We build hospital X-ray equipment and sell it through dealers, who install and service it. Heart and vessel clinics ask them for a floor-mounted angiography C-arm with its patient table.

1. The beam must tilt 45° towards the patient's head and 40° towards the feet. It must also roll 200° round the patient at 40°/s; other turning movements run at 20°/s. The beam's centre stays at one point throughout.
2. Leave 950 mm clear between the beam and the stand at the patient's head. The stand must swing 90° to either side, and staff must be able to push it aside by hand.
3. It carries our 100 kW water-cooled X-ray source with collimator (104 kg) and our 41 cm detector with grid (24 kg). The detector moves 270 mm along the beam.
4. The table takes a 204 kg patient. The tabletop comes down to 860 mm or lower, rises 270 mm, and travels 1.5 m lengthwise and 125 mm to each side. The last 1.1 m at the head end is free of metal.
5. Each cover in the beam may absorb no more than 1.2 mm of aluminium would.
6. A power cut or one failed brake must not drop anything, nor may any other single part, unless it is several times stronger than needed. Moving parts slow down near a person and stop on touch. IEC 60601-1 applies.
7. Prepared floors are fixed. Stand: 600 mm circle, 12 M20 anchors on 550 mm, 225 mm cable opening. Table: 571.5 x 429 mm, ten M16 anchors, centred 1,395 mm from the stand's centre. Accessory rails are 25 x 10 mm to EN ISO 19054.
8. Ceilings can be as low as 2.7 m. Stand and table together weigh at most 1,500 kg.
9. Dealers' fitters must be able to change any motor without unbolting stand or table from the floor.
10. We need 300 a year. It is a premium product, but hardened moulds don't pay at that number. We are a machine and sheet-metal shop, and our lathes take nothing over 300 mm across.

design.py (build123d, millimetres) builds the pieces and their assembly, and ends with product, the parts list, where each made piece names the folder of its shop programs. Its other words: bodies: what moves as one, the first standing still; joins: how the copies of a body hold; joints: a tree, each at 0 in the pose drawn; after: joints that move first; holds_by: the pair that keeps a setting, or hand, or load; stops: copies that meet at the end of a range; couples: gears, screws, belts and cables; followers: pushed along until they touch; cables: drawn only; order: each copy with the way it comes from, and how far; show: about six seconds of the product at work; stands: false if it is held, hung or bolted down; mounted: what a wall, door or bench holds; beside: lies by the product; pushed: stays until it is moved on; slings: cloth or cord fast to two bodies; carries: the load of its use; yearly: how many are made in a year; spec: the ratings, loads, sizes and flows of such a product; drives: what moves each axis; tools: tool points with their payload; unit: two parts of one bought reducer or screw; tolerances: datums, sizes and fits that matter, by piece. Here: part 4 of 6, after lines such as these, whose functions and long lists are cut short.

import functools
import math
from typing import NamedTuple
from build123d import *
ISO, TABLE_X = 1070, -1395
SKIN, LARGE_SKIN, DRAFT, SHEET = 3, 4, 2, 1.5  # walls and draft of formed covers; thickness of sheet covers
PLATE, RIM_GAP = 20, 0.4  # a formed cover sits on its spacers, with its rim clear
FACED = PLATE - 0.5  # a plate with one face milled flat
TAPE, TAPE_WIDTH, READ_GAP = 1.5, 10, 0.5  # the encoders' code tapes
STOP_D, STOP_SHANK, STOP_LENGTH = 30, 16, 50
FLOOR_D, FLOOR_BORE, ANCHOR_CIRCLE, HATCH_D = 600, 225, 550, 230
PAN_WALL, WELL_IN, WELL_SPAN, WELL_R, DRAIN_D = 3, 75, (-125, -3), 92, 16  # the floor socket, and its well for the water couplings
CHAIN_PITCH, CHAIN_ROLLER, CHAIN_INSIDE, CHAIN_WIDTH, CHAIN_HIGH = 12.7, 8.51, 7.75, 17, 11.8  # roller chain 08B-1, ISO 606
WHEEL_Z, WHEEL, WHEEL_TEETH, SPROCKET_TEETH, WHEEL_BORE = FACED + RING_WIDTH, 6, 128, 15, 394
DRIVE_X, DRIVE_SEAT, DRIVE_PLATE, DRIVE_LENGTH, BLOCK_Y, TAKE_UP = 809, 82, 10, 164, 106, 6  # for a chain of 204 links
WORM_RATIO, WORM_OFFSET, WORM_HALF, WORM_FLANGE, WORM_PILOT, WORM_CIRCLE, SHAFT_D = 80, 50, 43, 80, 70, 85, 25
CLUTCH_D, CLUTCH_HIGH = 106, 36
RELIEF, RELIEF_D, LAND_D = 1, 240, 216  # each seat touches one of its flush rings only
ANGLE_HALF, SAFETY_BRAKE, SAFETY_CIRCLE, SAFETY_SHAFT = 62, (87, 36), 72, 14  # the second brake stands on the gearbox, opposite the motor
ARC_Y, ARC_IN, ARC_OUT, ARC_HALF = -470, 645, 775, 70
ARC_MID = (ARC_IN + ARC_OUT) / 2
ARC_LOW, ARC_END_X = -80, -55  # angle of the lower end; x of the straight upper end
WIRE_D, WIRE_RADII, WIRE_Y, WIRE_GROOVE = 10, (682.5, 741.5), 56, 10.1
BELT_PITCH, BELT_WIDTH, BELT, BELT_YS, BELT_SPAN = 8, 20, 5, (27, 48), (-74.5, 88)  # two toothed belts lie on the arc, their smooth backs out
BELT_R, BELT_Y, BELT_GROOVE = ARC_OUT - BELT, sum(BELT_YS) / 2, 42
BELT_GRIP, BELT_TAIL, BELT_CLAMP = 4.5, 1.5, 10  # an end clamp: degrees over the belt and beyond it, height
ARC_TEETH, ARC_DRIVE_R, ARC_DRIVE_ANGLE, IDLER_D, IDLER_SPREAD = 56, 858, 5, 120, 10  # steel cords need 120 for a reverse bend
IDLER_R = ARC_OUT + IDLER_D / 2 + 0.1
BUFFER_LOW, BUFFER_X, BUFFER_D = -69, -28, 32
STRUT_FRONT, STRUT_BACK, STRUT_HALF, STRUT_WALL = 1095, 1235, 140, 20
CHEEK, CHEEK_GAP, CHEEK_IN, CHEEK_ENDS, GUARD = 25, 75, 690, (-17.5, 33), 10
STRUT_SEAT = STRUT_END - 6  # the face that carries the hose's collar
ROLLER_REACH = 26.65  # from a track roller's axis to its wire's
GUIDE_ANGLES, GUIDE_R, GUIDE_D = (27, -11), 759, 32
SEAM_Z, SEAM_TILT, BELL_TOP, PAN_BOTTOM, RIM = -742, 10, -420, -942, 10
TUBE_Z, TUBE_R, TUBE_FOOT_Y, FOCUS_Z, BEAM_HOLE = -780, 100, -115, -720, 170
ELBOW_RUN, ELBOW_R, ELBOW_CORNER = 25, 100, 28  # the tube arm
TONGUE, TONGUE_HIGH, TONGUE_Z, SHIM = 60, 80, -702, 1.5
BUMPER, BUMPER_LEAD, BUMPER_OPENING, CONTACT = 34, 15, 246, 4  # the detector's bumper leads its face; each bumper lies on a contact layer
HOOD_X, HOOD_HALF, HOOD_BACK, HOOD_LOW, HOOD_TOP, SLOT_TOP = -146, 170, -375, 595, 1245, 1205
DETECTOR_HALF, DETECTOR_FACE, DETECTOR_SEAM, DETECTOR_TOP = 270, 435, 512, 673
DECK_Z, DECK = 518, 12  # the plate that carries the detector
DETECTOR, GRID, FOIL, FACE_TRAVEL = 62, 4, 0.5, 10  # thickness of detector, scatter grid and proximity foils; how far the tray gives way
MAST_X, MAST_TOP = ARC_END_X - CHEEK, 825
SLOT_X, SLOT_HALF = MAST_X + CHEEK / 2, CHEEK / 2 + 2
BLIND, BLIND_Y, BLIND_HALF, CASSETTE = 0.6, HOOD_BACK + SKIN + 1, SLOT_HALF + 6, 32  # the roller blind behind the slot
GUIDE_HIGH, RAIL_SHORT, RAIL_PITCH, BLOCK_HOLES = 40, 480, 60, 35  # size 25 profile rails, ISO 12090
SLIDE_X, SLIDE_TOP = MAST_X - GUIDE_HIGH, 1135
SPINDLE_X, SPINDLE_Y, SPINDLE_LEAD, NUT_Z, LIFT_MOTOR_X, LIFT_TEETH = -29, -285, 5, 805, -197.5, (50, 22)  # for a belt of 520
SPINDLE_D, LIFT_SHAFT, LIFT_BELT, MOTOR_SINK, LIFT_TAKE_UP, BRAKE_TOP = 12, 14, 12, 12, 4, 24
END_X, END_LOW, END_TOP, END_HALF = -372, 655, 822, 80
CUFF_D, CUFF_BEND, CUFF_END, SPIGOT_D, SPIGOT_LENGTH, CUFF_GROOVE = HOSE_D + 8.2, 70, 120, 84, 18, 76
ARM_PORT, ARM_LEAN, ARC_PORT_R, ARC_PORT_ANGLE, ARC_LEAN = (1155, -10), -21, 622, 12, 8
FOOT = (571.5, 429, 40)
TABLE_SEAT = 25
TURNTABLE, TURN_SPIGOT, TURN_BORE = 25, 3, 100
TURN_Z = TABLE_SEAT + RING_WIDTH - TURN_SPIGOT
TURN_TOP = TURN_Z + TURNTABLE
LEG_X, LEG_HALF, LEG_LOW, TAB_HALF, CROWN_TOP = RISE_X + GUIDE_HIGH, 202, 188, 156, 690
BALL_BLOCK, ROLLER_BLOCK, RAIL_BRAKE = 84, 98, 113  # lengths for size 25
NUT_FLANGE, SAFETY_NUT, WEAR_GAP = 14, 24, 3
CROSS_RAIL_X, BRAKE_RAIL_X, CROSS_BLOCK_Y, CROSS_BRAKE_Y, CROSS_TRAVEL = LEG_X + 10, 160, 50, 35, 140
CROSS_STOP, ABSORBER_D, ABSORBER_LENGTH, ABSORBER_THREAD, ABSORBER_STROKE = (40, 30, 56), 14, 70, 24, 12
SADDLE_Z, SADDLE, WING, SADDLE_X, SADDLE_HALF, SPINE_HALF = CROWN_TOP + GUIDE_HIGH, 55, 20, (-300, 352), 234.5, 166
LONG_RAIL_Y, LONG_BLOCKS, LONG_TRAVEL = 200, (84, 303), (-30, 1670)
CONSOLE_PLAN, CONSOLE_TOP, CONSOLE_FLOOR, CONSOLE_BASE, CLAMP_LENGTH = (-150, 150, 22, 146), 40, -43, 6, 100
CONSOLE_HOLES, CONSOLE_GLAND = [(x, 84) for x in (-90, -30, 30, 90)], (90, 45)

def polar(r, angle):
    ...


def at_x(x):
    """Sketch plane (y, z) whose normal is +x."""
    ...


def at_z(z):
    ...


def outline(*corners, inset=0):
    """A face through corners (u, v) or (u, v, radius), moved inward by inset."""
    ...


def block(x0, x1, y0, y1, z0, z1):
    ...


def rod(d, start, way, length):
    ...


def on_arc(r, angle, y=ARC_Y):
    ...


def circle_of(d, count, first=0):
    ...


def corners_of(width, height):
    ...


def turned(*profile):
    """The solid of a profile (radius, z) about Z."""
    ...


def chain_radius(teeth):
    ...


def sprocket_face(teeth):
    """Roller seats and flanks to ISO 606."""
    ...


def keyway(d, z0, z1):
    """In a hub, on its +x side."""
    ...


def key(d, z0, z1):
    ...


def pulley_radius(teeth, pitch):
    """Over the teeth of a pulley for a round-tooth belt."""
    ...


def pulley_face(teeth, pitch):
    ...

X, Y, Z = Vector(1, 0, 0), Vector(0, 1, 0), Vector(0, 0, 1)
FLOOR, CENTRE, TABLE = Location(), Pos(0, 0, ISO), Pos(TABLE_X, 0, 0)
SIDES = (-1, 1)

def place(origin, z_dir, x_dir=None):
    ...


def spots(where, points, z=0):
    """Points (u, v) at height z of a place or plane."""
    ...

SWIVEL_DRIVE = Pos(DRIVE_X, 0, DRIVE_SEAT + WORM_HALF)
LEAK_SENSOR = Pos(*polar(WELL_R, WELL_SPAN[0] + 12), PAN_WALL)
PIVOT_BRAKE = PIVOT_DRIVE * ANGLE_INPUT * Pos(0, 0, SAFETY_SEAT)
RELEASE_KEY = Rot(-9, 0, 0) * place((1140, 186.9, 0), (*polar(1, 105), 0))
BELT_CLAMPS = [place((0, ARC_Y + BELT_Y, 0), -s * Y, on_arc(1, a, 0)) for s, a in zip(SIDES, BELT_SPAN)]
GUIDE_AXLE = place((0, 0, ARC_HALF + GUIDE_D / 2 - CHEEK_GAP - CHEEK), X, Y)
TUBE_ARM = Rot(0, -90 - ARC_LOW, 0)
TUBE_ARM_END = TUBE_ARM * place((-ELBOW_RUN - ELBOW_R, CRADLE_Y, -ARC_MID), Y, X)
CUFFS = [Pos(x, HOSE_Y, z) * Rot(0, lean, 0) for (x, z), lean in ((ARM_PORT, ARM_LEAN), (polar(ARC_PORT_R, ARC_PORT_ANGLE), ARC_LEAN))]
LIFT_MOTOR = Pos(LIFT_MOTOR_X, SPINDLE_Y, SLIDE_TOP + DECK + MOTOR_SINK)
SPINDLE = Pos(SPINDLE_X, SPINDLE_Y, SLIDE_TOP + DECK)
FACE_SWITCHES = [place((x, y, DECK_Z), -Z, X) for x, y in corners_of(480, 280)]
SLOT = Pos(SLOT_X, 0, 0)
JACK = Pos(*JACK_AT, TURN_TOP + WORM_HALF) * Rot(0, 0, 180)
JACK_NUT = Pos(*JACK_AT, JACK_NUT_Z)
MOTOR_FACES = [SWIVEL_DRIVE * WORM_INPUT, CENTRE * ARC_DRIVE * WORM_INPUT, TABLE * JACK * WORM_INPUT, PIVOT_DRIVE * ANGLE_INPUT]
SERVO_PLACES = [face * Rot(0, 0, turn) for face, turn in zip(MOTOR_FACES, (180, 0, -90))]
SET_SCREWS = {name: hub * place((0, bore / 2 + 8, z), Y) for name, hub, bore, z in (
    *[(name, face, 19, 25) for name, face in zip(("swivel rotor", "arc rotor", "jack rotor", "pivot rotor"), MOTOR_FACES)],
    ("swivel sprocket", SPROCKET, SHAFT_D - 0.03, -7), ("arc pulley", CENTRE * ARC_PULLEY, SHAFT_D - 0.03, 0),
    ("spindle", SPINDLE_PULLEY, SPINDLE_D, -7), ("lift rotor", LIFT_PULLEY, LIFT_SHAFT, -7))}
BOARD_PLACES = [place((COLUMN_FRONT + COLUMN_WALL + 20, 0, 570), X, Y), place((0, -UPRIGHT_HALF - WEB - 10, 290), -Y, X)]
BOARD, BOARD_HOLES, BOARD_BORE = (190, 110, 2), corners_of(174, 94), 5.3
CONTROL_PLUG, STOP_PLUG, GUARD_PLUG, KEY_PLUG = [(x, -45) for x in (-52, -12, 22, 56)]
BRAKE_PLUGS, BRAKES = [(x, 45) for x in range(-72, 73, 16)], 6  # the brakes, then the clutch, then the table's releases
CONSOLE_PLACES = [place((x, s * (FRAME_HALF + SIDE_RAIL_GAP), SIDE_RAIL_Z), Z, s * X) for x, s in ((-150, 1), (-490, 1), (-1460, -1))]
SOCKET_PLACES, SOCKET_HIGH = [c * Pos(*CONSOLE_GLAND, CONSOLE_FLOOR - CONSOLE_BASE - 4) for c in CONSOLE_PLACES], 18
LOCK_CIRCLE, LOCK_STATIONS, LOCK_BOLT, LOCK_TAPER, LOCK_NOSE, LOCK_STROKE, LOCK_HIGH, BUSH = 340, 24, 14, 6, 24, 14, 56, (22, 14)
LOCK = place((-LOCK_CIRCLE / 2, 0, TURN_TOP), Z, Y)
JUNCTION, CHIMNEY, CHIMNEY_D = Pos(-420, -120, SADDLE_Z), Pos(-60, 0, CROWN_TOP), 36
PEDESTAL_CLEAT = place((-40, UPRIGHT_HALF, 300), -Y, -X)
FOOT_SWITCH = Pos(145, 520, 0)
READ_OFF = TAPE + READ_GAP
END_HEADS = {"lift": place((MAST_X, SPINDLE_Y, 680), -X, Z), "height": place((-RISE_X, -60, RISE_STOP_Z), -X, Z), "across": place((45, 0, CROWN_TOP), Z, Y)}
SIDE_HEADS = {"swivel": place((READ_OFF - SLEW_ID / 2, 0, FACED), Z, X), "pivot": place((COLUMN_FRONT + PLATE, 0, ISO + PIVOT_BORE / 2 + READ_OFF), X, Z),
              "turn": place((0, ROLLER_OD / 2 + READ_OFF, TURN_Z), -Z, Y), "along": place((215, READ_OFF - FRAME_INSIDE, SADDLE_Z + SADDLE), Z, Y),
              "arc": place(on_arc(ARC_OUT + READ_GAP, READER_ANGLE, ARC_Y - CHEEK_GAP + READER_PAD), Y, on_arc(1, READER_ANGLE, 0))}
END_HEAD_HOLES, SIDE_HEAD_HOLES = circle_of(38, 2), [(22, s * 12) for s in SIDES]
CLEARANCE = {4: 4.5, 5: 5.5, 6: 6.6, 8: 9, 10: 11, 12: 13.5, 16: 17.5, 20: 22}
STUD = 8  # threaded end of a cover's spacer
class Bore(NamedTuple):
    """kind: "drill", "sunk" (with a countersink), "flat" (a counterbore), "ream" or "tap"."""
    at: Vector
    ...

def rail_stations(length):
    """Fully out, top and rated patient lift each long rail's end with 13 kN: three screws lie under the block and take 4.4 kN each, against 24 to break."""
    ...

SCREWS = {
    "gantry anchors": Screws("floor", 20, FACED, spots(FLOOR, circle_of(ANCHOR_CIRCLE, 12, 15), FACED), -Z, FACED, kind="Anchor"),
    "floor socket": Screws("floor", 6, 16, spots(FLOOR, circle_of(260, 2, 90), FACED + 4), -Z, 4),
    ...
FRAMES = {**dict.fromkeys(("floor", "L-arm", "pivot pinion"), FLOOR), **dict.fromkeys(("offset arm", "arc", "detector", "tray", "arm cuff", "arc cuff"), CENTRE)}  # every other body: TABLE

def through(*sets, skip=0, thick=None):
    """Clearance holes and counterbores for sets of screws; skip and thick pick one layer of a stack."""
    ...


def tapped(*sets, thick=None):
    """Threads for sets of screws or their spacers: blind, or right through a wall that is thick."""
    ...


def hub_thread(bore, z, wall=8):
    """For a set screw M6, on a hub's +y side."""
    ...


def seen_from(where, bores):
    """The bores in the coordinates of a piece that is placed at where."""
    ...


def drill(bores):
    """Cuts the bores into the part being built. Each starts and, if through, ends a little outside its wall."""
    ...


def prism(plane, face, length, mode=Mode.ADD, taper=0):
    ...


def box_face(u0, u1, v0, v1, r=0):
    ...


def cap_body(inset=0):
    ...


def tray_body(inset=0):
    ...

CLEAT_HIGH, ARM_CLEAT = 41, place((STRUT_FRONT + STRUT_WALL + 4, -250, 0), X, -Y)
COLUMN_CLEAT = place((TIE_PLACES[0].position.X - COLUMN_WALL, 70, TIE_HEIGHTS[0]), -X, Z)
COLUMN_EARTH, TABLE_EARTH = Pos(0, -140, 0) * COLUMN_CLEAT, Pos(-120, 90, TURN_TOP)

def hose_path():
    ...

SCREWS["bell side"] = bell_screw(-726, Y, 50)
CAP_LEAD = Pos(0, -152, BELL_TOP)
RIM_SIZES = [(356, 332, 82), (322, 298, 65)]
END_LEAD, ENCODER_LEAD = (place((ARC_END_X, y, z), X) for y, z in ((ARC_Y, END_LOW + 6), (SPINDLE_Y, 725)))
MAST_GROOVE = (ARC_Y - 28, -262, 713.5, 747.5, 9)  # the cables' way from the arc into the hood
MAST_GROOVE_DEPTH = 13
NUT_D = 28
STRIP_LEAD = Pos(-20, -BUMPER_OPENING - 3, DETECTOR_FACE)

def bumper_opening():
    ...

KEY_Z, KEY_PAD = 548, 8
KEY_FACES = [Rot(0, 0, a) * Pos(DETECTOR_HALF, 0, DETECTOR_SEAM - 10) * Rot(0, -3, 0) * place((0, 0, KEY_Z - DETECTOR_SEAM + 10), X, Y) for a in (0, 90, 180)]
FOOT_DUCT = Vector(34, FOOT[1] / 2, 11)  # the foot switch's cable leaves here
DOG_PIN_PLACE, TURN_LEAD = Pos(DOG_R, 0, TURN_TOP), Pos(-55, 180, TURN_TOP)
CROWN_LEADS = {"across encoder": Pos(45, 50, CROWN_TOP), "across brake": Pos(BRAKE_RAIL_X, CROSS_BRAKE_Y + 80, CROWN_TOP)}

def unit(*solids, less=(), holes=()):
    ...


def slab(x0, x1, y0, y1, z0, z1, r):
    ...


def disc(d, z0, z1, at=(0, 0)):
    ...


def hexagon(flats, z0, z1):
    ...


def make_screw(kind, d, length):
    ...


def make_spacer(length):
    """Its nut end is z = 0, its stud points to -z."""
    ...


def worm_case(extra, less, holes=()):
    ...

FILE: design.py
def make_pulley(teeth, pitch, width, bore):
    d = 2 * pulley_radius(teeth, pitch) + 1.2 * pitch
    with BuildPart() as p:
        extrude(at_z(-0.5) * pulley_face(teeth, pitch), width + 1, dir=Z)
        add([disc(d, -2, -0.5), disc(d, width + 0.5, width + 2), disc(bore + 16, -12, -2)])
        add([disc(bore, -12, width + 2), keyway(bore, -12, width + 2)], mode=Mode.SUBTRACT)
        drill(hub_thread(bore, -7))
    return p.part


ARC_PULLEY_R = pulley_radius(ARC_TEETH, BELT_PITCH)


def make_arc_pulley():
    """Its set screw is reached between the teeth."""
    half, bore = BELT_GROOVE / 2, SHAFT_D - 0.03
    with BuildPart() as p:
        extrude(pulley_face(ARC_TEETH, BELT_PITCH), half, both=True)
        add([disc(2 * ARC_PULLEY_R + 9, z, z + 1) for z in (-half - 1, half)])
        add([disc(bore, -30, 30), keyway(SHAFT_D, -30, 30), rod(6.6, (0, bore / 2 + 8, 0), Y, ARC_PULLEY_R)], mode=Mode.SUBTRACT)
        drill(hub_thread(bore, 0))
    return p.part


def make_sprocket():
    with BuildPart() as p:
        extrude(sprocket_face(SPROCKET_TEETH), WHEEL, dir=Z)
        add(disc(SHAFT_D + 16, -12, 0))
        add([disc(SHAFT_D - 0.03, -12, WHEEL), keyway(SHAFT_D, -12, WHEEL)], mode=Mode.SUBTRACT)
        drill(hub_thread(SHAFT_D - 0.03, -7))
    return p.part


def wrap(big, small, distance):
    """The face inside a line round a wheel at the origin and a smaller one at x = distance."""
    angle = math.degrees(math.acos((big - small) / distance))
    (x0, y0), (x1, y1) = polar(big, angle), polar(small, angle)
    with BuildSketch() as s:
        with BuildLine():
            ThreePointArc((x0, y0), (-big, 0), (x0, -y0))
            Line((x0, -y0), (distance + x1, -y1))
            ThreePointArc((distance + x1, -y1), (distance + small, 0), (distance + x1, y1))
            Line((distance + x1, y1), (x0, y0))
        make_face()
    return s.sketch


def make_lift_belt():
    """Its teeth are left out"""
    with BuildPart() as p:
        for grow, mode in ((1.5, Mode.ADD), (0.02, Mode.SUBTRACT)):
            prism(Plane.XY, wrap(*[pulley_radius(n, 5) + grow for n in LIFT_TEETH], SPINDLE_X - LIFT_MOTOR_X), LIFT_BELT, mode)
    return p.part


def make_chain():
    """One band over the teeth, with the side plates either side of them; links and rollers are left out"""
    with BuildPart() as p:
        for grow, width, mode in ((CHAIN_HIGH / 2, CHAIN_WIDTH, Mode.ADD), (-CHAIN_HIGH / 2, CHAIN_WIDTH, Mode.SUBTRACT),
                                  (0.3 * CHAIN_PITCH + 0.04, CHAIN_INSIDE, Mode.SUBTRACT)):
            prism(at_z(WHEEL_Z + (WHEEL - width) / 2), wrap(*[chain_radius(n) + grow for n in (WHEEL_TEETH, SPROCKET_TEETH)], DRIVE_X), width, mode)
    return p.part


def ring_sector(r0, r1, first, last, width):
    with BuildPart() as p:
        revolve(Rot(0, 0, first) * (Plane.XZ * box_face(r0, r1, -width / 2, width / 2)), Axis.Z, last - first)
    return p.part


def make_arc_belt():
    """Drawn lying on the arc all the way, and without its teeth"""
    return unit(ring_sector(BELT_R, ARC_OUT, *BELT_SPAN, BELT_WIDTH))


def make_belt_loop():
    """Where both belts leave the arc: under one idler, round the pulley and under the other. It stays with the carriage"""
    pulley, idler = Vector(ARC_DRIVE_R, 0), Vector(polar(IDLER_R, IDLER_SPREAD))
    line, r = idler - pulley, IDLER_D / 2 + 0.02
    leaves = math.degrees(math.atan2(line.Y, line.X) - math.acos((ARC_PULLEY_R + 0.02 + BELT + r) / line.length))
    with BuildPart() as p:
        with BuildSketch():
            for thick, mode in ((BELT, Mode.ADD), (0, Mode.SUBTRACT)):
                wheel, turn = ARC_PULLEY_R + 0.02 + thick, [idler - polar(r + BELT - thick, a) for a in (leaves, leaves / 2, IDLER_SPREAD + 12)]
                with BuildLine():
                    ThreePointArc(*[pulley + polar(wheel, a) for a in (0, leaves / 2, leaves)])
                    Line(pulley + polar(wheel, leaves), turn[0])
                    ThreePointArc(*turn)
                    Polyline(turn[2], idler - polar(r + 2 * BELT, IDLER_SPREAD + 12), (ARC_IN, 0))
                    mirror(about=Plane.XZ)
                make_face(mode=mode)
            Circle(ARC_OUT + 0.1, mode=Mode.SUBTRACT)
        extrude(amount=BELT_GROOVE / 2 - 0.5, both=True)
    return p.part


def make_belt_clamp():
    return unit(ring_sector(BELT_R, BELT_R + BELT_CLAMP, -BELT_GRIP, BELT_TAIL, BELT_GROOVE - 0.4), less=[ring_sector(BELT_R - 1, ARC_OUT, -10, 0, BELT_GROOVE)],
                holes=seen_from(BELT_CLAMPS[0], through("belt clamp 1")))


def make_idler():
    return unit(disc(IDLER_D, -BELT_GROOVE / 2, BELT_GROOVE / 2), less=[disc(20.05, -30, 30)])


IDLER_SEAT = CHEEK_GAP - BELT_Y


def make_idler_stud():
    half = BELT_GROOVE / 2 + 0.05
    return unit(disc(30, -half - 3, -half), disc(20, -half, half), disc(36, half, IDLER_SEAT), disc(16, IDLER_SEAT, IDLER_SEAT + 24), less=[hexagon(10, -half - 3, 5 - half)])


def make_floor_socket():
    """A pan that hangs in the baseplate's bore, with each line's plug. The water couplings stand low in a walled well with a port for a drain hose;
    the floor round the electric plugs is pierced, so that nothing can stand there."""
    rim, r = FACED + 4, FLOOR_BORE / 2 - 1 - PAN_WALL
    plugs = [disc(CABLES[name] + 8, 0, plug_top(name), polar(*at)) for name, at in FLOOR_PLUGS.items()]
    pan = unit(disc(FLOOR_BORE - 2, 0, rim), slab(-20, 20, -142, 142, FACED, rim, 10), less=[disc(2 * r, PAN_WALL, rim)], holes=through("floor socket"))
    wall = Pos(0, 0, rim / 2) * ring_sector(WELL_IN - PAN_WALL, r + 1, WELL_SPAN[0] - 2, WELL_SPAN[1] + 2, rim)
    drains = [disc(DRAIN_D, 0, PAN_WALL, q) for q in (polar(WELL_R, WELL_SPAN[0] + 30), *circle_of(50, 4))]
    return unit(unit(pan, wall, less=[Pos(0, 0, PAN_WALL + rim / 2) * ring_sector(WELL_IN, r, *WELL_SPAN, rim), *drains]), *plugs)


def make_leak_sensor():
    return unit(disc(22, 0, LEAK_HIGH))


def make_table_socket():
    seat = TABLE_SEAT - RELIEF
    return unit(disc(156, seat, seat + 4), disc(100, 0, seat), *[disc(CABLES[name] + 8, 0, FOOT[2], at) for name, at in TABLE_PLUGS.items()], holes=through("table socket"))


def make_grommet():
    r = TURN_BORE / 2 - 0.05
    return unit(turned((r - 3, TURN_Z, 1), (r, TURN_Z), (r, TURN_TOP), (r + 1.5, TURN_TOP), (r + 1.5, TURN_TOP + 2), (r - 3, TURN_TOP + 2, 1.5)))


def make_chimney():
    r = CHIMNEY_D / 2
    return unit(turned((r - 3, -FACED, 1), (r, -FACED), (r, 0), (r + 2, 0), (r + 2, GUIDE_HIGH + 4, 2), (r - 3, GUIDE_HIGH + 4, 2)))


JUNCTION_THREADS = seen_from(JUNCTION, tapped("junction box"))


def make_junction_box():
    return unit(slab(-45, 45, -60, 60, 0, 50, 6), holes=JUNCTION_THREADS)


def make_end_head():
    return unit(slab(-26, 26, -8, 8, 0, 4, 3), slab(-12, 12, -8, 8, 0, GUIDE_HIGH - READ_OFF, 2), less=[disc(CLEARANCE[5], 0, 4, q) for q in END_HEAD_HOLES])


def make_side_head():
    return unit(block(0, 8, -8, 8, 0, 15), slab(5, 33, -19, 19, 0, 15, 4), holes=seen_from(SIDE_HEADS["swivel"], through("swivel head")))


def make_tape(length):
    return unit(block(-length / 2, length / 2, -TAPE_WIDTH / 2, TAPE_WIDTH / 2, 0, TAPE))


def make_ring_tape(d, side=1):
    """Round a diameter, or with side -1 in a bore."""
    return unit(turned(*[(d / 2 + side * r, z) for r, z in ((0.02, 0), (TAPE, 0), (TAPE, TAPE_WIDTH), (0.02, TAPE_WIDTH))]))


def make_arc_tape():
    """Lies flush in the arc's back."""
    return unit(ring_sector(ARC_OUT - TAPE + 0.02, ARC_OUT, ARC_LOW, 90, TAPE_WIDTH))


def make_contact_strip():
    """Lies round the tray's lower edge."""
    return unit(tray_body(-CONTACT) & block(-300, 300, -300, 300, 0, DETECTOR_FACE - BUMPER_LEAD + BUMPER), less=[tray_body(), bumper_opening()])


def make_contact_mat():
    return unit(slab(END_X, MAST_X - 1, ARC_Y - END_HALF, ARC_Y + END_HALF, END_LOW - CONTACT, END_LOW, 24))


def make_sensor_foil():
    """Lines the tray's face and walls."""
    ways = [disc(12, DETECTOR_FACE, DECK_Z, (q.position.X, q.position.Y)) for q in FACE_SWITCHES] + [STRIP_LEAD * disc(6, 0, 10)]
    return unit(tray_body(SKIN) & block(-300, 300, -300, 300, 0, DETECTOR_SEAM - 5), less=[tray_body(SKIN + FOIL), *ways])


def make_cap_foil():
    return unit(cap_body(SKIN) & block(-300, 300, -300, 300, BELL_TOP + RIM + 2, 0), less=[cap_body(SKIN + FOIL)])


FACE_SWITCH_D, FACE_REACH = 14, DECK_Z - DETECTOR_FACE - SKIN
PLUNGER_THREAD = seen_from(FACE_SWITCHES[0], tapped("tray")[:1])


def make_face_switch():
    return unit(disc(FACE_SWITCH_D, 0, FACE_REACH - FACE_TRAVEL - 5), disc(5, -STUD, 0), less=[disc(11.1, 24 - FACE_TRAVEL, 30), disc(9.1, 30, FACE_REACH)])


def make_face_plunger():
    return unit(disc(11, 24, 30), disc(9, 30, FACE_REACH), holes=PLUNGER_THREAD)


BLIND_ROLL_D = CASSETTE - 6
BLIND_ROLL = place((0, BLIND_Y + BLIND_ROLL_D / 2, SLOT_TOP + CASSETTE / 2), X)


def make_blind_cassette():
    """The spring roller in its case, on two guides that hold the band's edges against a finger all down the slot."""
    half, back = BLIND_HALF + 4, HOOD_BACK + SKIN
    case = unit(block(-half, half, back, back + CASSETTE, SLOT_TOP, SLOT_TOP + CASSETTE), *[block(s * SLOT_HALF, s * half, back, back + 4, ARC_OUT - 5, SLOT_TOP) for s in SIDES],
                less=[block(-BLIND_HALF - 0.5, BLIND_HALF + 0.5, BLIND_Y - 0.2, BLIND_Y + BLIND + 0.2, 0, BLIND_ROLL.position.Z),
                      BLIND_ROLL * disc(BLIND_ROLL_D + 1, -BLIND_HALF - 0.5, BLIND_HALF + 0.5)])
    return unit(case, BLIND_ROLL * disc(BLIND_ROLL_D - 10, -half, half))


def make_slot_blind():
    """Keeps the slot shut above the mast over the whole stroke. The turns on its roller are drawn as one ring"""
    return unit(block(-BLIND_HALF, BLIND_HALF, BLIND_Y, BLIND_Y + BLIND, ARC_OUT + SKIN, BLIND_ROLL.position.Z), BLIND_ROLL * disc(BLIND_ROLL_D, -BLIND_HALF, BLIND_HALF),
                less=[BLIND_ROLL * disc(BLIND_ROLL_D - 10, -BLIND_HALF, BLIND_HALF)])


def make_blind_bar():
    """Holds the band's end down on the mast."""
    half = CHEEK / 2
    return unit(block(-half, half, HOOD_BACK - 20, HOOD_BACK, ARC_OUT, ARC_OUT + SKIN), block(-half, half, HOOD_BACK - 3, BLIND_Y, ARC_OUT + 1, ARC_OUT + 15),
                holes=seen_from(SLOT, through("blind bar")))


def make_track_roller():
    return unit(disc(47, -9.5, 9.5), less=[disc(15.05, -10, 10), Solid.make_torus(ROLLER_REACH, WIRE_D / 2 + 0.02)])


ROLLER_NUT_Z = CHEEK_GAP + CHEEK - WIRE_Y


def make_roller_stud():
    return unit(disc(22, -13, -9.55), disc(15, -10, 10), disc(22, 9.55, CHEEK_GAP - WIRE_Y), disc(11.98, 0, ROLLER_NUT_Z), disc(12, ROLLER_NUT_Z, ROLLER_NUT_Z + 14))


def make_guide_bracket():
    cuts = [GUIDE_AXLE * disc(GUIDE_D + 2, -8.05, 8.05), *[disc(CLEARANCE[5], 0, 5, q) for q in circle_of(60, 2, 90)]]
    return unit(slab(-17, 17, -37, 37, 0, 5, 8), slab(-14.8, 14.8, -20.8, 20.8, -23, 0, 7), less=cuts) + GUIDE_AXLE * disc(10, -9, 9)


def make_guide_roller():
    return unit(disc(GUIDE_D - 0.04, -8, 8), less=[disc(10.05, -8, 8)])


def make_buffer():
    return unit(turned((0, -10), (4, -10), (4, 0), (BUFFER_D / 2, 0), (BUFFER_D / 2, 26, 4), (0, 26)))


def make_stop_pin():
    return unit(disc(STOP_D, 0, STOP_LENGTH), disc(STOP_SHANK + 0.04, -18, 0))


def rail_section(play=0):
    half = [(11.5, 0), (11.5, 7), (8.5, 10), (8.5, 13), (11.5, 16), (11.5, 22)]
    return outline(*half, *[(-y, z) for y, z in reversed(half)], inset=-play)


def make_rail(length):
    with BuildPart() as p:
        prism(at_x(-length / 2), rail_section(), length)
        add([solid for q in rail_stations(length) for solid in (disc(7, 0, 13, q), disc(11, 13, 22, q))], mode=Mode.SUBTRACT)
    return p.part


BLOCK_THREADS = [Bore(Vector(*q, GUIDE_HIGH), -Z, 6, 12, "tap", True) for q in corners_of(BLOCK_HOLES, BLOCK_HOLES)]


def make_rail_block(length):
    with BuildPart() as p:
        prism(at_x(-length / 2), box_face(-24, 24, 5.5, GUIDE_HIGH), length)
        prism(at_x(-length / 2), rail_section(0.03), length, Mode.SUBTRACT)
        drill(BLOCK_THREADS)
    return p.part


def make_ball_screw():
    end = BRAKE_TOP + 28
    return unit(disc(16, NUT_Z - 66 - SLIDE_TOP - DECK, -20.05), disc(SPINDLE_D, -21, end), disc(24, -14.95, -0.05), key(SPINDLE_D, 11, end - 2))


def make_spindle_bearing():
    return unit(slab(-30, 30, -30, 30, 0, 6, 6), disc(49.97, -20, 0),
                less=[disc(SPINDLE_D + 0.05, -20, 6), disc(24.1, -15, 0), *[disc(5.5, 0, 6, q) for q in circle_of(66, 4, 45)]])


def make_spindle_brake():
    return unit(slab(-30, 30, -30, 30, 6, 10, 6), disc(56, 6, BRAKE_TOP), less=[disc(20, 0, 30), disc(46, 10.95, 18.05), *[disc(5.5, 6, 10, q) for q in circle_of(66, 4, 45)]])


def make_brake_disc():
    return unit(disc(45, 11, 18), less=[disc(SPINDLE_D, 0, 30), keyway(SPINDLE_D, 0, 30)])


def make_ball_nut():
    """The safety nut below it takes the load if the balls are lost."""
    return unit(disc(48, 0, 10), disc(NUT_D - 0.03, -40, 0), disc(NUT_D - 2, -54, 0), less=[disc(16.1, -54, 10), *[disc(5.5, 0, 10, q) for q in circle_of(38, 4, 45)]])


def make_jack():
    return worm_case([slab(-58, 58, -88, 113, -WORM_HALF, 10 - WORM_HALF, 10), disc(60, 0, WORM_HALF + 12)], [disc(30.05, -30, 60)], seen_from(JACK, through("jack")))


def make_jack_screw():
    return unit(disc(30, -29, 438), disc(69, -11.95, 11.95))


JACK_NUT_THREADS, NUT_PINS = seen_from(JACK_NUT, tapped("jack nut", thick=NUT_FLANGE)), circle_of(46, 2)


def make_jack_nut():
    return unit(disc(94, -NUT_FLANGE, 0), disc(44.5, 0, 34), less=[disc(30.1, -NUT_FLANGE, 34), *[disc(6.04, -NUT_FLANGE, -2, q) for q in NUT_PINS]], holes=JACK_NUT_THREADS)


def make_safety_nut():
    """Two pins lead it along without load under the jack's nut, which lands on it if its own thread wears through. The gap between them shows the wear."""
    top = -NUT_FLANGE - WEAR_GAP
    return unit(disc(60, top - SAFETY_NUT, top), *[disc(6, top, -WEAR_GAP - 3, q) for q in NUT_PINS], less=[disc(30.1, top - SAFETY_NUT, top)])


def make_absorber():
    """Its nose lies 0.5 behind the end of the saddle's slot, which is the hard stop."""
    return unit(disc(ABSORBER_D, 0.5, ABSORBER_LENGTH), less=[disc(5.05, 0, 20), disc(10.05, 20, 26 + ABSORBER_STROKE), hexagon(6, ABSORBER_LENGTH - 5, ABSORBER_LENGTH)])


def make_absorber_rod():
    return unit(disc(5, 0.5 - ABSORBER_STROKE, 20), disc(10, 20, 26))


def make_table_lock():
    return unit(slab(-37, 37, -19, 19, 0, 8, 8), disc(36, 0, LOCK_HIGH), disc(LOCK_NOSE - 0.02, FOOT[2] + 1 - TURN_TOP, 0),
                less=[disc(LOCK_BOLT + 0.03, -TURN_TOP, 8), disc(22.1, 8, 22 + LOCK_STROKE)], holes=seen_from(LOCK, through("table lock")))


def lock_cone(depth):
    """The taper of plunger and bush, from the foot's top downward."""
    return turned((0, 0), (LOCK_BOLT / 2, 0), (LOCK_BOLT / 2 - depth * math.tan(math.radians(LOCK_TAPER)), -depth), (0, -depth))


def make_lock_plunger():
    return unit(disc(LOCK_BOLT, FOOT[2] - TURN_TOP, 10), disc(22, 10, 22), Pos(0, 0, FOOT[2] - TURN_TOP) * lock_cone(LOCK_STROKE - 2))


def make_index_bush():
    return unit(disc(BUSH[0] + 0.03, -BUSH[1], 0), less=[lock_cone(BUSH[1])])


def make_cable_cleat():
    ring = place((0, 0, CLEAT_HIGH), X)
    return unit(ring * disc(50, -10, 10), disc(12, 0, 20), disc(6, -8, 0), less=[ring * disc(42, -10, 10)])


TUBE_THREADS = tapped("tube", "collimator", "pan", "bell end")
PORT_Z = TUBE_Z + TUBE_R + 15


def bosses(name):
    return [rod(16, b.at, b.way, 30) for b in tapped(name)]


def make_x_ray_tube():
    housing = place((0, 0, TUBE_Z), X) * turned((0, -285), (55, -285, 15), (TUBE_R, -190, 40), (TUBE_R, 235, 20), (60, 285, 15), (0, 285))
    feet = [block(s * 90, s * 126, TUBE_FOOT_Y, 0, FOCUS_Z - 82, FOCUS_Z + 42) for s in SIDES]
    lug = Pos(tapped("bell end")[0].at) * slab(-70, 8, -10, 10, -18, 0, 7)
    return unit(housing, *feet, lug, slab(-80, 80, -100, 100, PORT_Z - 16, PORT_Z, 10), disc(120, TUBE_Z, PORT_Z), TUBE_ARM_END * disc(60, PLATE + 5, 100),
                slab(-75, 75, -42, 42, PAN_BOTTOM + LARGE_SKIN + 50, TUBE_Z, 10), less=[disc(50, PORT_Z - 12, PORT_Z)], holes=TUBE_THREADS)


def make_tank():
    return unit(slab(132, 250, -105, 105, TUBE_Z + 40, TUBE_Z + 200, 20), less=[rod(2 * TUBE_R, (0, 0, TUBE_Z), X, 300)])


def make_exchanger():
    return unit(slab(-140, 128, 70, 185, TUBE_Z - 55, TUBE_Z + 85, 15), *bosses("bell side"), less=[rod(2 * TUBE_R, (-200, 0, TUBE_Z), X, 400)], holes=tapped("bell side"))


def make_collimator():
    top = BELL_TOP - LARGE_SKIN - 20
    return unit(slab(-80, 80, -100, 100, PORT_Z, PORT_Z + 6, 10), slab(-112, 112, -78, 78, PORT_Z + 6, top, 15),
                less=[block(-60, 60, -60, 60, top - 30, top), disc(50, PORT_Z, top)], holes=through("collimator") + tapped("bell"))


def make_detector():
    return unit(slab(-232, 232, -232, 232, DECK_Z - DETECTOR, DECK_Z, 18), holes=tapped("detector"))


def make_grid():
    return unit(slab(-220, 220, -220, 220, DECK_Z - DETECTOR - GRID, DECK_Z - DETECTOR, 8))


def make_joystick():
    return unit(turned((0, -34), (11, -34), (11, 0), (20, 0), (18, 6), (6, 16), (6, 30), (17, 34, 3), (15, 48, 6), (0, 50)))


def make_stop_button():
    return unit(turned((0, -34), (11, -34), (11, 0), (15, 0), (15, 8), (9, 8), (9, 14), (20, 14), (20, 25, 7), (0, 27)))


COUPLING = (32, 8)
COUPLING_THREAD = {"male": False, "d": COUPLING[0], "pitch": 1.5, "from": [0, 0, -COUPLING[1]], "to": [0, 0, 0]}


def make_console_socket():
    return unit(turned((0, -COUPLING[1]), (21, -COUPLING[1], 1), (21, 4), (7.9, 4), (7.9, SOCKET_HIGH, 1), (0, SOCKET_HIGH)), less=[disc(COUPLING[0], -COUPLING[1], 0)])


ELBOW_MOUTH = Rot(0, 0, 45) * place((0, 100, -30), Y)
CONDUIT_END = SOCKET_PLACES[2] * ELBOW_MOUTH


def make_conduit_elbow():
    return unit(turned((0, -COUPLING[1]), (21, -COUPLING[1]), (21, -52, 8), (0, -52)), disc(COUPLING[0], -COUPLING[1], -1), ELBOW_MOUTH * disc(40, -100, 0), ELBOW_MOUTH * disc(46, -25, 0))


def make_lift_key():
    return unit(turned((0, 0), (30, 0), (30, 5, 2), (25, 5), (25, 3), (23, 3), (21, 8, 3), (0, 10)))


def make_push_key():
    return unit(turned((0, -30), (11, -30), (11, 0), (16, 0), (16, 4, 1.5), (11, 4), (11, 6, 1.5), (0, 7)))


def make_panning_grip():
    return unit(turned((0, -34), (11, -34), (11, 0), (18, 0), (16, 6), (10, 10), (10, 26), (24, 32, 3), (24, 46, 8), (0, 50)))


def make_guarded_joystick():
    with BuildPart() as hoop:
        with BuildLine(Plane.YZ):
            FilletPolyline((-27, 1), (-27, 62), (27, 62), (27, 1), radius=20)
        with BuildSketch(at_z(1)), Locations((0, -27)):
            Circle(2.5)
        sweep()
    return unit(make_joystick(), slab(-12, 28, -32, 32, 0, 2, 8), Pos(22, 0, 0) * hoop.part)


def make_foot_switch():
    """Two pedals in front of a block, with a rib between them."""
    with BuildPart() as pedals:
        for s in SIDES:
            prism(at_x(s * 15), outline((-45, 10), (85, 10), (85, 22, 4), (-45, 40, 4)), s * 110)
    return unit(slab(-150, 150, -100, 100, 0, 12, 20), slab(-140, 140, -95, -50, 0, 48, 12), slab(-8, 8, -60, 90, 0, 48, 5), pedals.part)


# ---------------------------------------------------------------- harness
TUBE_LINES = {"X-ray supply": 12, "tube water in": 10, "tube water out": 10, "collimator": 6}
HEAD_LINES = {"detector": 7, "detector water in": 6, "detector water out": 6, "lift motor": 8}
HEAD_LEADS = {"lift encoder": 4, "detector guard": 3, "lift brake": 4, "spindle brake": 4}
CONTROLS = [("Stop button", "Guarded joystick", "Guarded joystick", "Push key"), ("Stop button", "Joystick", "Joystick", "Panning grip"),
            ("Stop button", "Joystick", "Panning grip", "Push key")]
CABLES = {**TUBE_LINES, **HEAD_LINES, **HEAD_LEADS, "collimator link": 6, "gantry control": 7, "table control": 7, "table loom": 6, "conduit": 40,
          **{f"{axis} motor": 10 for axis in ("swivel", "pivot", "arc", "table")},
          **{f"{axis} encoder": 4 for axis in ("swivel", "pivot", "arc", "turn", "height", "across", "along")},
          **{f"{axis} brake": 4 for axis in ("swivel", "pivot", "arc", "table", "across", "along")}, "table lock": 4, "swivel clutch": 4, "safety brake": 4,
          **{f"face switch {k}": 3 for k in range(4)}, "cap foil": 3, "leak sensor": 3,
          **{f"key {k}": 3 for k in range(3)}, **{f"console {k}": 6 for k in range(2)}, **{f"lead {k}": 3 for k in range(12)}, "gantry stop": 4,
          "gantry earth": 4, "table earth": 4, "table bus": 4, "table keys": 4, "release key": 3, "tube guard": 3, "end guard": 3, "proximity": 3, "foot switch": 6}
ROUTES = {name: [] for name in CABLES}
HEAVY_LINES = [*TUBE_LINES, "lift motor", "swivel motor", "pivot motor", "arc motor"]
LIGHT_LINES = [*list(HEAD_LINES)[:3], "gantry control", "lift encoder", "arc encoder", "pivot encoder", "gantry stop", "gantry earth"]
WATER_LINES = [name for name in CABLES if "water" in name]
# Radius and angle of each plug in the floor socket
FLOOR_PLUGS = {**{name: (88, 35 + 20 * k) for k, name in enumerate(name for name in HEAVY_LINES if name not in WATER_LINES)},
               **{name: (54, 25 * k - 25) for k, name in enumerate(name for name in LIGHT_LINES if name not in WATER_LINES)},
               **{name: (WELL_R, WELL_SPAN[0] + 50 + 18 * k) for k, name in enumerate(WATER_LINES)}, "swivel encoder": (88, 180), "leak sensor": (88, 215)}
TABLE_PLUGS = dict(zip(("table motor", "table earth", "turn encoder", "table control", "table bus", "height encoder"), circle_of(44, 6)))
PLUG_TOP, COUPLING_TOP, LEAK_HIGH = 24, 16, 12


def plug_top(name):
    return COUPLING_TOP if name in WATER_LINES else PLUG_TOP


def lay(names, body, *points, row=None):
    """Leads cables on through points of a body: side by side along row, or else in a ring."""
    names = [names] if isinstance(names, str) else list(names)
    widths = [CABLES[name] + 0.5 for name in names]
    for k, name in enumerate(names):
        seat = sum(widths[:k]) + (widths[k] - sum(widths)) / 2
        ring = max(sum(widths) / 6, max(widths) / 2) * (len(names) > 1)
        ROUTES[name] += [(body, Vector(q) + FRAMES.get(body, TABLE).position, row * seat if row else polar(ring, 360 * seat / sum(widths))) for q in points]


def plug(where, at=(0, 0), z=0, lead=25):
    """The straight run into a socket that looks along a place's z."""
    return [*spots(where, [at], z + lead), *spots(where, [at], z)]


def servo_plug(face, size, length):
    return plug(face * place((size / 2 + 14, 0, 40 - length), X))


def headings(points):
    """A short chord sets the heading more than a long one."""
    chords = [(b - a) / (b - a).length ** 2 for a, b in zip(points, points[1:])]
    return [(a + b).normalized() for a, b in zip(chords[:1] + chords, chords + chords[-1:])]


def cable(name):
    bodies, middles, seats = zip(*[(body.replace("table foot", "floor"), *rest) for body, *rest in ROUTES[name]])
    across = [(way, way.cross(Vector(1, 1, 1)).normalized()) for way in headings(middles)]
    points = [q + (seat if isinstance(seat, Vector) else u * seat[0] + way.cross(u) * seat[1]) for q, seat, (way, u) in zip(middles, seats, across)]
    finish = "blue plastic" if "water" in name else "orange plastic" if "motor" in name else "#8fb52a plastic" if "earth" in name else "#a5a29a plastic"
    return {"d": CABLES[name], "finish": finish, "through": [[body, list(q), list(way)] for body, q, way in zip(bodies, points, headings(points))]}


def side_plug(axis, y=0, lead=16):
    """Into a side head: on its back, or with y = 1 or -1 on its flank."""
    return plug(SIDE_HEADS[axis] * (place((12, 19 * y, 8), y * Y) if y else place((33, 0, 8), X)), lead=lead)


def end_plug(axis, z, way=1):
    return plug(END_HEADS[axis] * place((12 * way, 0, z), way * X), lead=20)

def lay_gantry():
    board, guards = BOARD_PLACES[0], ["detector guard", "end guard", "tube guard"]
    to_arc = [*TUBE_LINES, *HEAD_LINES, *HEAD_LEADS, *guards[1:]]
    from_floor = [name for name in to_arc if name in FLOOR_PLUGS]
    to_carriage, to_column = ["arc motor", "arc encoder"], ["pivot motor", "pivot encoder", "gantry control", "gantry stop", "gantry earth"]
    # Each line lies in a loose spiral in the hub, which winds up or opens with the swivel; then over the chain wheel, along the beam and up the column
    for k, name in enumerate(HEAVY_LINES + LIGHT_LINES):
        (r, first), level = FLOOR_PLUGS[name], 84 - 11 * (k % 3)
        start, lane = round(first + 3400 / r), r + 11 * (k // 3 % 3) - 6
        lay(name, "floor", *plug(FLOOR, polar(r, first), plug_top(name), PLUG_TOP + 6 - plug_top(name))[::-1], (*polar(r, start), level - 8),
            *[(*polar(lane, a), level) for a in range(start + 35, 230, 50)])
        lay(name, "L-arm", (*polar(lane, 285), level))
    for lines, z in ((HEAVY_LINES, 70), (LIGHT_LINES, 81)):
        lay(lines, "L-arm", (145, -12, z + 2), (230, 0, z + 13), (320, 0, z + 27), row=Y)
    lay("swivel encoder", "floor", *side_plug("swivel", lead=12)[::-1], (-102, 0, 44), *plug(FLOOR, polar(*FLOOR_PLUGS["swivel encoder"]), PLUG_TOP, 8))
    r, a = FLOOR_PLUGS["leak sensor"]
    lay("leak sensor", "floor", *plug(LEAK_SENSOR, z=LEAK_HIGH, lead=14)[::-1], (*polar(r + 2, a + 16), 46), *plug(FLOOR, polar(r, a), PLUG_TOP, 5))
    lay(from_floor, "L-arm", (520, -30, 104), (625, -48, 114), (DRIVE_X - 70, -80, 118), (DRIVE_X + 60, -80, 118), (1150, -60, 100), (1360, 10, 130),
        (1420, 40, 300), (1410, 40, 450), *spots(COLUMN_CLEAT, [(-25, 0), (25, 0)], CLEAT_HIGH), (1425, 90, 660))
    lay([*to_carriage, *to_column, "swivel motor"], "L-arm", (520, -10, 146), (625, -48, 160), (DRIVE_X - 70, -80, 160), (DRIVE_X + 60, -80, 160))
    lay([*to_carriage, *to_column], "L-arm", (1120, -85, 165), (1380, -60, 150), (1430, -45, 300), (1390, -30, 450))
    lay("gantry earth", "L-arm", (1410, -50, 505), *plug(COLUMN_EARTH, z=12))
    outputs = zip(("swivel brake", "pivot brake", "arc brake", "lift brake", "spindle brake", "safety brake", "swivel clutch"), BRAKE_PLUGS)
    for name, at in (*outputs, ("release key", KEY_PLUG), *[(name, (GUARD_PLUG[0] + 5 * k - 5, GUARD_PLUG[1])) for k, name in enumerate(guards)]):
        lay(name, "L-arm", *plug(board, at, BOARD[2])[::-1])
    lay("gantry control", "L-arm", (1390, -40, 490), *plug(board, CONTROL_PLUG, BOARD[2]))
    lay("gantry stop", "L-arm", (1390, -16, 495), *plug(board, STOP_PLUG, BOARD[2]))
    lay(["swivel brake", "swivel clutch"], "L-arm", (1400, -50, 560), (1385, -58, 450), (1320, -70, 270), (1100, -105, 140))
    lay("swivel clutch", "L-arm", (940, -30, 186), *plug(SWIVEL_DRIVE * place((CLUTCH_D / 2, 0, WORM_HALF + CLUTCH_HIGH / 2), X)))
    lay("swivel motor", "L-arm", (DRIVE_X + 145, -76, 146))
    lay(["swivel motor", "swivel brake"], "L-arm", *servo_plug(SERVO_PLACES[0], 80, 150))
    lay(["pivot motor", "pivot brake"], "L-arm", (1420, -112, 622), *servo_plug(MOTOR_FACES[3], 80, 175))
    lay("safety brake", "L-arm", (1385, -40, 670), (1410, -105, 780), (1450, -108, 920), *plug(PIVOT_BRAKE * place((SAFETY_BRAKE[0] / 2, 0, 26), X)))
    lay([*to_carriage, "pivot encoder"], "L-arm", (1405, 20, 560))
    to_carriage.append("arc brake")
    lay([*to_carriage, "release key", "pivot encoder"], "L-arm", (1385, 105, 700), (1375, 115, 800), (1375, 112, 940))
    lay("pivot encoder", "L-arm", (1365, 95, 1100), (1336, 40, 1195), *side_plug("pivot"))
    # Through the pivot's duct into the offset arm
    lay(to_arc, "L-arm", (1425, 100, 770), (1425, 98, 950), (1400, 30, 1058), (1340, 0, ISO + 14))
    lay(to_arc, "offset arm", (1245, -2, 14), (1180, -40, 12), (1165, -140, 10), *spots(ARM_CLEAT, [(-25, 0), (25, 0)], CLEAT_HIGH),
        (ARM_PORT[0], -480, ARM_PORT[1]), (ARM_PORT[0], STRUT_SEAT, ARM_PORT[1]))
    lay([*to_carriage, "release key"], "L-arm", (1375, 45, 1020), (1335, 0, ISO - 28))
    lay([*to_carriage, "release key"], "offset arm", (1245, -2, -28))
    lay("release key", "offset arm", (1170, 0, -70), (1165, 0, -115), (1165, 0, -STRUT_HALF), (1165, 25, -156), (1163, 105, -115), (1170, 146, -52), *plug(RELEASE_KEY * place((11, 0, -25), X), lead=10))
    lay(to_carriage, "offset arm", (1190, -40, -28), (1180, -140, -30), (1180, -240, -50), (1180, -390, -55), (1130, ARC_Y, -40), (1080, ARC_Y, -40))
    lay(["arc motor", "arc brake"], "offset arm", *servo_plug(CENTRE.inverse() * SERVO_PLACES[1], 80, 150))
    lay("arc encoder", "offset arm", (1010, -520, 10), (965, -526, 120), (915, -526, 148), (810, -526, 160), *side_plug("arc", 1))
    # Through the hose into the arc's hollow
    path = hose_path()
    for body, cuff, way in (("arm cuff", CUFFS[0], 1), ("arc cuff", CUFFS[1], -1)):
        elbow = [(cuff * Pos(0, CUFF_BEND - y, CUFF_BEND - z)).position for y, z in (polar(CUFF_BEND, a) for a in (90, 45, 0))]
        lay(to_arc, body, *[*elbow, *[path @ (0.5 - way * t) for t in (0.36, 0.22, 0.08)]][::way])
    to_tube = [*TUBE_LINES, "tube guard"]
    for lines, s, angles in ((to_tube, -1, range(-10, -71, -15)), ([*HEAD_LINES, *HEAD_LEADS, "end guard"], 1, range(35, 81, 15))):
        turn = [on_arc(r, ARC_PORT_ANGLE + s * a, y) for r, a, y in ((616, 1.2, -530), (632, 2.6, -484), (668, 3.5, ARC_Y - 2), (702, 9, ARC_Y))]
        lay(lines, "arc", *turn, *[on_arc(-TONGUE_Z, a) for a in angles])
    # Down to the X-ray source's connector block, and past it to the cap's contact ring
    lay(to_tube, "arc", *[(TUBE_ARM * Pos(x, ARC_Y, TONGUE_Z)).position for x in (TONGUE + 5, -ELBOW_RUN)], row=Plane(TUBE_ARM).z_dir)
    lay(to_tube, "arc", (TUBE_ARM * Pos(-96, ARC_Y + 29, -ARC_MID)).position, *spots(TUBE_ARM_END, [(0, 0)], -235))
    lay(TUBE_LINES, "arc", *spots(TUBE_ARM_END, [(0, 0)], PLATE + 5))
    lay("tube guard", "arc", *plug(TUBE_ARM_END, (0, -33), 19, -30), (-4, -107, -674), (0, -107, -620), *plug(CAP_LEAD, lead=-40))
    lay("cap foil", "arc", *[(0, y, BELL_TOP + z) for y, z in ((-RIM_SIZES[1][1] / 2, 2), (-140, 2.5), (-124, 18), (-124, 46.5))])
    lay("collimator link", "arc", (-165, 0, TUBE_Z + TUBE_R), (-165, 0, -640), (-135, 0, -600), (-112, 0, -600))
    lay("end guard", "arc", *plug(END_LEAD, z=-CHEEK - 10, lead=60), (MAST_X - 40, ARC_Y, END_LOW))
    # Sideways through the mast's groove in two layers, and over a loop that feeds the lift's stroke
    level = sum(MAST_GROOVE[2:4]) / 2
    for lines, x in ((HEAD_LINES, ARC_END_X - 4.2), (HEAD_LEADS, ARC_END_X - MAST_GROOVE_DEPTH + 2.2)):
        lay(lines, "arc", *spots(FLOOR, [(-5, ARC_Y - 18), (x + 8, ARC_Y - 4), (x, ARC_Y + 22), (x, ARC_Y + 32), (x, -325), (x, -310)], level), row=Z)
    lay("lift encoder", "arc", *spots(ENCODER_LEAD, [(0, 0)], -16), *spots(ENCODER_LEAD, [(0, 0)], -CHEEK - 2), *end_plug("lift", 20))
    moving = [*HEAD_LINES, *list(HEAD_LEADS)[1:]]
    for lines, out in ((moving[:4], 0), (moving[4:], -7)):
        lay(lines, "arc", (out - 34, -255, level), row=Z)
        lay(lines, "arc", (out - 22, -182, 775), (out - 24, -180, 800), row=Y)
        lay(lines, "detector", (-72, -172, 1115 + out), (-130 - out, -170, 1050), (-118 - out, -170, 900), (-102 - out, -172, 760), row=Y)
    lay(moving[:3], "detector", (-85, -165, 660), (-20, -120, 560), (-20, -120, DECK_Z), row=Y)
    lay("detector guard", "detector", (-85, -175, 640), (-20, -253, 560), (-20, -254, 520))
    lay("detector guard", "tray", *plug(STRIP_LEAD, lead=30))
    # From the strip's terminals the guard loop runs on through the four switches, between detector and tray
    (x, y, _), z, r = FACE_SWITCHES[0].position, DECK_Z - 20, FACE_SWITCH_D / 2
    corner = [(x, y + r), (x, y + 30), (x + 2, x - 30), (x - 30, x + 2), (x - 60, x + 2)]
    lay("face switch 0", "tray", *plug(STRIP_LEAD, lead=30)[::-1])
    lay("face switch 0", "detector", (15, -x - 3, z), (45, -x - 2, z), *[(u, -v, z) for u, v in corner[::-1]])
    lay("face switch 2", "detector", *[(s * u, v, z) for s in (1, -1) for u, v in corner[::s]])
    for k, s in ((1, 1), (3, -1)):
        lay(f"face switch {k}", "detector", *[(s * x, v, z) for v in (r - y, 0, y - r)])
    lay(["lift motor", "lift brake", "spindle brake"], "detector", (-170, -165, 705), (-250, -185, 780), (-262, -205, 860), (-285, -270, 1030))
    lay(["lift motor", "lift brake"], "detector", *servo_plug(LIFT_MOTOR * Rot(0, 0, 180), 60, 118))
    lay("spindle brake", "detector", (-275, -240, 1120), (-235, -222, 1160), (-70, -222, 1164), *plug(SPINDLE * place((0, 28, 20), Y), lead=14))
    for k, face in enumerate(KEY_FACES):
        lay(f"key {k}", "detector", *plug(face, z=KEY_PAD * (k == 1), lead=-30)[::-1], (100 - 60 * k, 100, KEY_Z - 10), (100 - 60 * k, 100, DECK_Z))
    ROUTES["key 2"].insert(2, ("detector", Vector(SLIDE_X - PLATE, 75, ISO + KEY_Z), (0, 0)))
    for body, points in (("tray", ((-229, 4.6), (-237, 6), (-248, 20))), ("detector", ((-240, 40), (-232, 41)))):
        lay("proximity", body, *[(-100, y, DETECTOR_FACE + z) for y, z in points])


def lay_table():
    board, loom = BOARD_PLACES[1], ["table loom", "table keys", "along brake", "table bus"]
    # Three loose turns take the swivel's half turn each way, and end in a cleat
    for name, at in TABLE_PLUGS.items():
        lay(name, "table foot", *plug(FLOOR, at, FOOT[2], 12)[::-1])
    lay(TABLE_PLUGS, "table foot", (0, 0, 100))
    coil = [(polar(44, -90 * k)[0] - 20, polar(44, -90 * k)[1] + 20, 195 + 12 * k) for k in range(2, 15)]
    lay(TABLE_PLUGS, "pedestal", (-12, -16, 175), *coil, (-110, 100, 370), (-135, 109, 330), *spots(PEDESTAL_CLEAT, [(30, 0), (-20, 0)], CLEAT_HIGH), (25, 112, 255))
    lay(list(TABLE_PLUGS)[:4], "pedestal", (-20, 108, 195), (-70, 90, 180))
    lay("table earth", "pedestal", *plug(TABLE_EARTH, z=12, lead=30))
    lay("turn encoder", "pedestal", (-90, 110, 150), (-40, 130, 150), (70, 130, 150), (100, 155, 150), (70, 180, 140), (-30, 180, 115), *plug(TURN_LEAD, z=-20, lead=25),
        *side_plug("turn", -1, 14))
    lay(["table motor", "table control"], "pedestal", (-135, 20, 215))
    lay("table control", "pedestal", (-140, -90, 185), (-125, -160, 180), (-85, -188, 195), (-56, -196, 228), *plug(board, CONTROL_PLUG, BOARD[2], 4))
    outputs = [("table brake", BRAKE_PLUGS[0]), *zip(("across brake", "along brake", "table lock"), BRAKE_PLUGS[BRAKES + 1:]), ("table loom", STOP_PLUG), ("table keys", KEY_PLUG)]
    for name, (u, v) in outputs:
        lay(name, "pedestal", *plug(board, (u, v), BOARD[2], 6)[::-1], *spots(board, [(u, v - 20), (u, v - 28), (u - 3, -80), (u - 20, -100)], 23))
    lay([name for name, _ in outputs], "pedestal", (-92, -184, 175), (-108, -174, 175), (-115, -150, 178), (-115, -110, 210))
    lay(["table motor", "table brake"], "pedestal", (-100, -80, 235), *servo_plug(TABLE.inverse() * SERVO_PLACES[2], 80, 150))
    lay("table lock", "pedestal", (-160, -30, 185), *plug(LOCK, z=LOCK_HIGH, lead=16))
    lay("height encoder", "pedestal", (50, 125, 230), (70, 135, 270), (20, 135, 420), (-160, 60, 430), (-170, -45, 430), (-200, -60, 430), (-225, -60, 430), *end_plug("height", 20, -1))
    lay("table bus", "pedestal", (45, 60, 190), (30, -70, 200), (-70, -100, 220))
    # A hanging loop feeds the rise, and a bight in the saddle's pocket the cross travel
    lay([*loom, "across brake"], "pedestal", (-130, -100, 270), (-165, -110, 380), (-165, -110, 480), (-125, -110, 520), (-85, -110, 480))
    lay([*loom, "across brake"], "riser", (-80, -110, 360), (-35, -110, 310), (10, -105, 360), (5, -80, 520))
    lay(loom, "riser", *plug(CHIMNEY, z=-30, lead=-30))
    lay("across brake", "riser", (60, 70, 610), *plug(CROWN_LEADS["across brake"], (0, 3), -8, -25),
        *[(BRAKE_RAIL_X, CROSS_BRAKE_Y + y, CROWN_TOP + 6) for y in (68, RAIL_BRAKE / 2)])
    lay("across encoder", "riser", (45, 26, CROWN_TOP + 3), (45, 38, CROWN_TOP + 4), *plug(CROWN_LEADS["across encoder"], (0, 3), -10, -20)[::-1], (-10, 25, 620),
        *plug(CHIMNEY, (9, 0), -20, -20))
    loom.append("across encoder")
    lay(loom, "riser", *spots(CHIMNEY, [(0, 0)], GUIDE_HIGH - 4), *spots(CHIMNEY, [(-28, 6), (-42, 14)], GUIDE_HIGH + 19))
    box = JUNCTION.position + (45, 0, 25)
    lay(loom, "saddle", (-155, 62, 750), (-225, 0, 739), (-250, 0, 739), (-295, 0, 739), (-335, -65, 750), box + X * 15, box)
    ROUTES["along brake"][-3:] = []
    wing, brake_x = SADDLE_Z + WING + 8, sum(LONG_BLOCKS) / 2
    lay("along brake", "saddle", (-325, 60, 745), (-325, 145, wing), (-295, 171, wing), (-270, 171, wing), (brake_x - 60, 171, wing), (brake_x - 25, 170, wing), (brake_x, LONG_RAIL_Y - 24, wing))
    lay("along encoder", "saddle", box - Y * 30, box + (20, -30, 0), (-300, -171, wing), (-270, -171, wing), (100, -171, wing), (130, -171, wing), (165, -171, 785), *side_plug("along", 1, 12))
    lay("foot switch", "table foot", (FOOT_DUCT.X, 36, FOOT_DUCT.Z), FOOT_DUCT, FOOT_DUCT + Y * 20, (80, 320, 3), *plug(FOOT_SWITCH * place((0, -100, 6), -Y)))
    # The conduit hangs outboard, clear of the pedestal wherever the top stands; the other consoles are chained to the one at the foot end
    lay("conduit", "saddle", *plug(JUNCTION, lead=-30)[::-1], (-450, -240, 560), (-520, -380, 545))
    lay("conduit", "top", *plug(CONDUIT_END, z=40, lead=50), *spots(CONDUIT_END, [(0, 0)], 0))
    for k in range(2):
        start, end = ([(CONSOLE_PLACES[n] * Pos(CONSOLE_GLAND[0] + 3 - 6 * k, y, z)).position for y, z in ((2, -58), (22, -77), (41, -68), (45, -53))] for n in (k + 1, k))
        behind = [*plug(SOCKET_PLACES[2] * place((21, 0, -24), X), lead=20)[::-1], (-1645, -255, 785), (-1655, -200, 815), (-1655, -180, 815), (-1655, 180, 815),
                  (-1650, 215, 810), (-1610, 240, 797), (-1590, 240, 797), (-1580, 240, 797), (-500, 240, 797), (-480, 240, 797), (-420, 241, 790)]
        lay(f"console {k}", "top", *(behind if k else [*start[::-1], (-380, 241, 790), (-320, 240, 797), (-140, 240, 797), (-80, 241, 790)]), *end)
    for k, (console, socket) in enumerate(zip(CONSOLE_PLACES, SOCKET_PLACES)):
        for n, hole in enumerate(CONSOLE_HOLES):
            lay(f"lead {4 * k + n}", "top", *plug(socket, (0, 3.5 * n - 5), SOCKET_HIGH, 12)[::-1], *plug(console, hole, CONSOLE_TOP - 34, -14))


lay_gantry()
lay_table()


# ---------------------------------------------------------------- the product
def fastener_places(piece):
    """The set and place of each copy of a screw or spacer."""
    return [(name, FRAMES.get(s.body, TABLE) * place(h + s.way * s.grip * (piece != s.piece), -s.way))
            for name, s in SCREWS.items() if piece in (s.piece, f"Spacer {s.spacer}") for h in s.heads]


def fasteners(piece):
    s = SCREWS[fastener_places(piece)[0][0]]
    return copies(make_screw(s.kind, s.d, s.length) if piece == s.piece else make_spacer(s.spacer), [where for _, where in fastener_places(piece)])


def copies(shape, places, frame=FLOOR):
    return [frame * where * shape for where in places]


def named(piece, first, last=None):
    return [f"{piece}-{k}" for k in range(first, (last or first) + 1)]


def screws_of(*sets, spacers=False):
    return [f"{piece}-{k}" for name in sets for piece in [f"Spacer {SCREWS[name].spacer}" if spacers else SCREWS[name].piece]
            for k, (owner, _) in enumerate(fastener_places(piece), 1) if owner == name]


def put(what, way=None, travel=300, **more):
    step = {"put": [what] if isinstance(what, str) else what, **more}
    return {**step, "from": list(way), "travel": travel} if way else step


def fasten(*sets):
    return [put(screws_of(name), -SCREWS[name].way, SCREWS[name].length + SCREWS[name].sink + 5) for name in sets]


def set_screw(body):
    return f"Set screw-{list(SET_SCREWS).index(body) + 1}"


def pinch(body, travel=40):
    return put(set_screw(body), Plane(SET_SCREWS[body]).z_dir, travel)


def control_places(piece):
    return [console * Pos(*q, CONSOLE_TOP) for console, row in zip(CONSOLE_PLACES, CONTROLS) for q, name in zip(CONSOLE_HOLES, row) if name == piece]


def controls_of(console):
    names = [name for row in CONTROLS[:console] for name in row]
    return [f"{name}-{names[:k + 1].count(name)}" for k, name in enumerate(names)][-len(CONSOLE_HOLES):]


def cover(what, name, way=None, travel=300):
    """Spacers, the cover on them, and its screws."""
    s = SCREWS[name]
    return [put(screws_of(name, spacers=True), -s.way, 15)] * bool(s.spacer) + [put(what, way or -s.way, travel), *fasten(name)]


def group(name, steps, way=None, travel=300, **more):
    return [{"group": name, "steps": steps}, put(f"@{name}", way, travel, **more)]


def made(name, material, finish):
    return {name: {"folder": name.lower().replace(" ", "_").replace("-", "_"), "material": material, "finish": finish}}
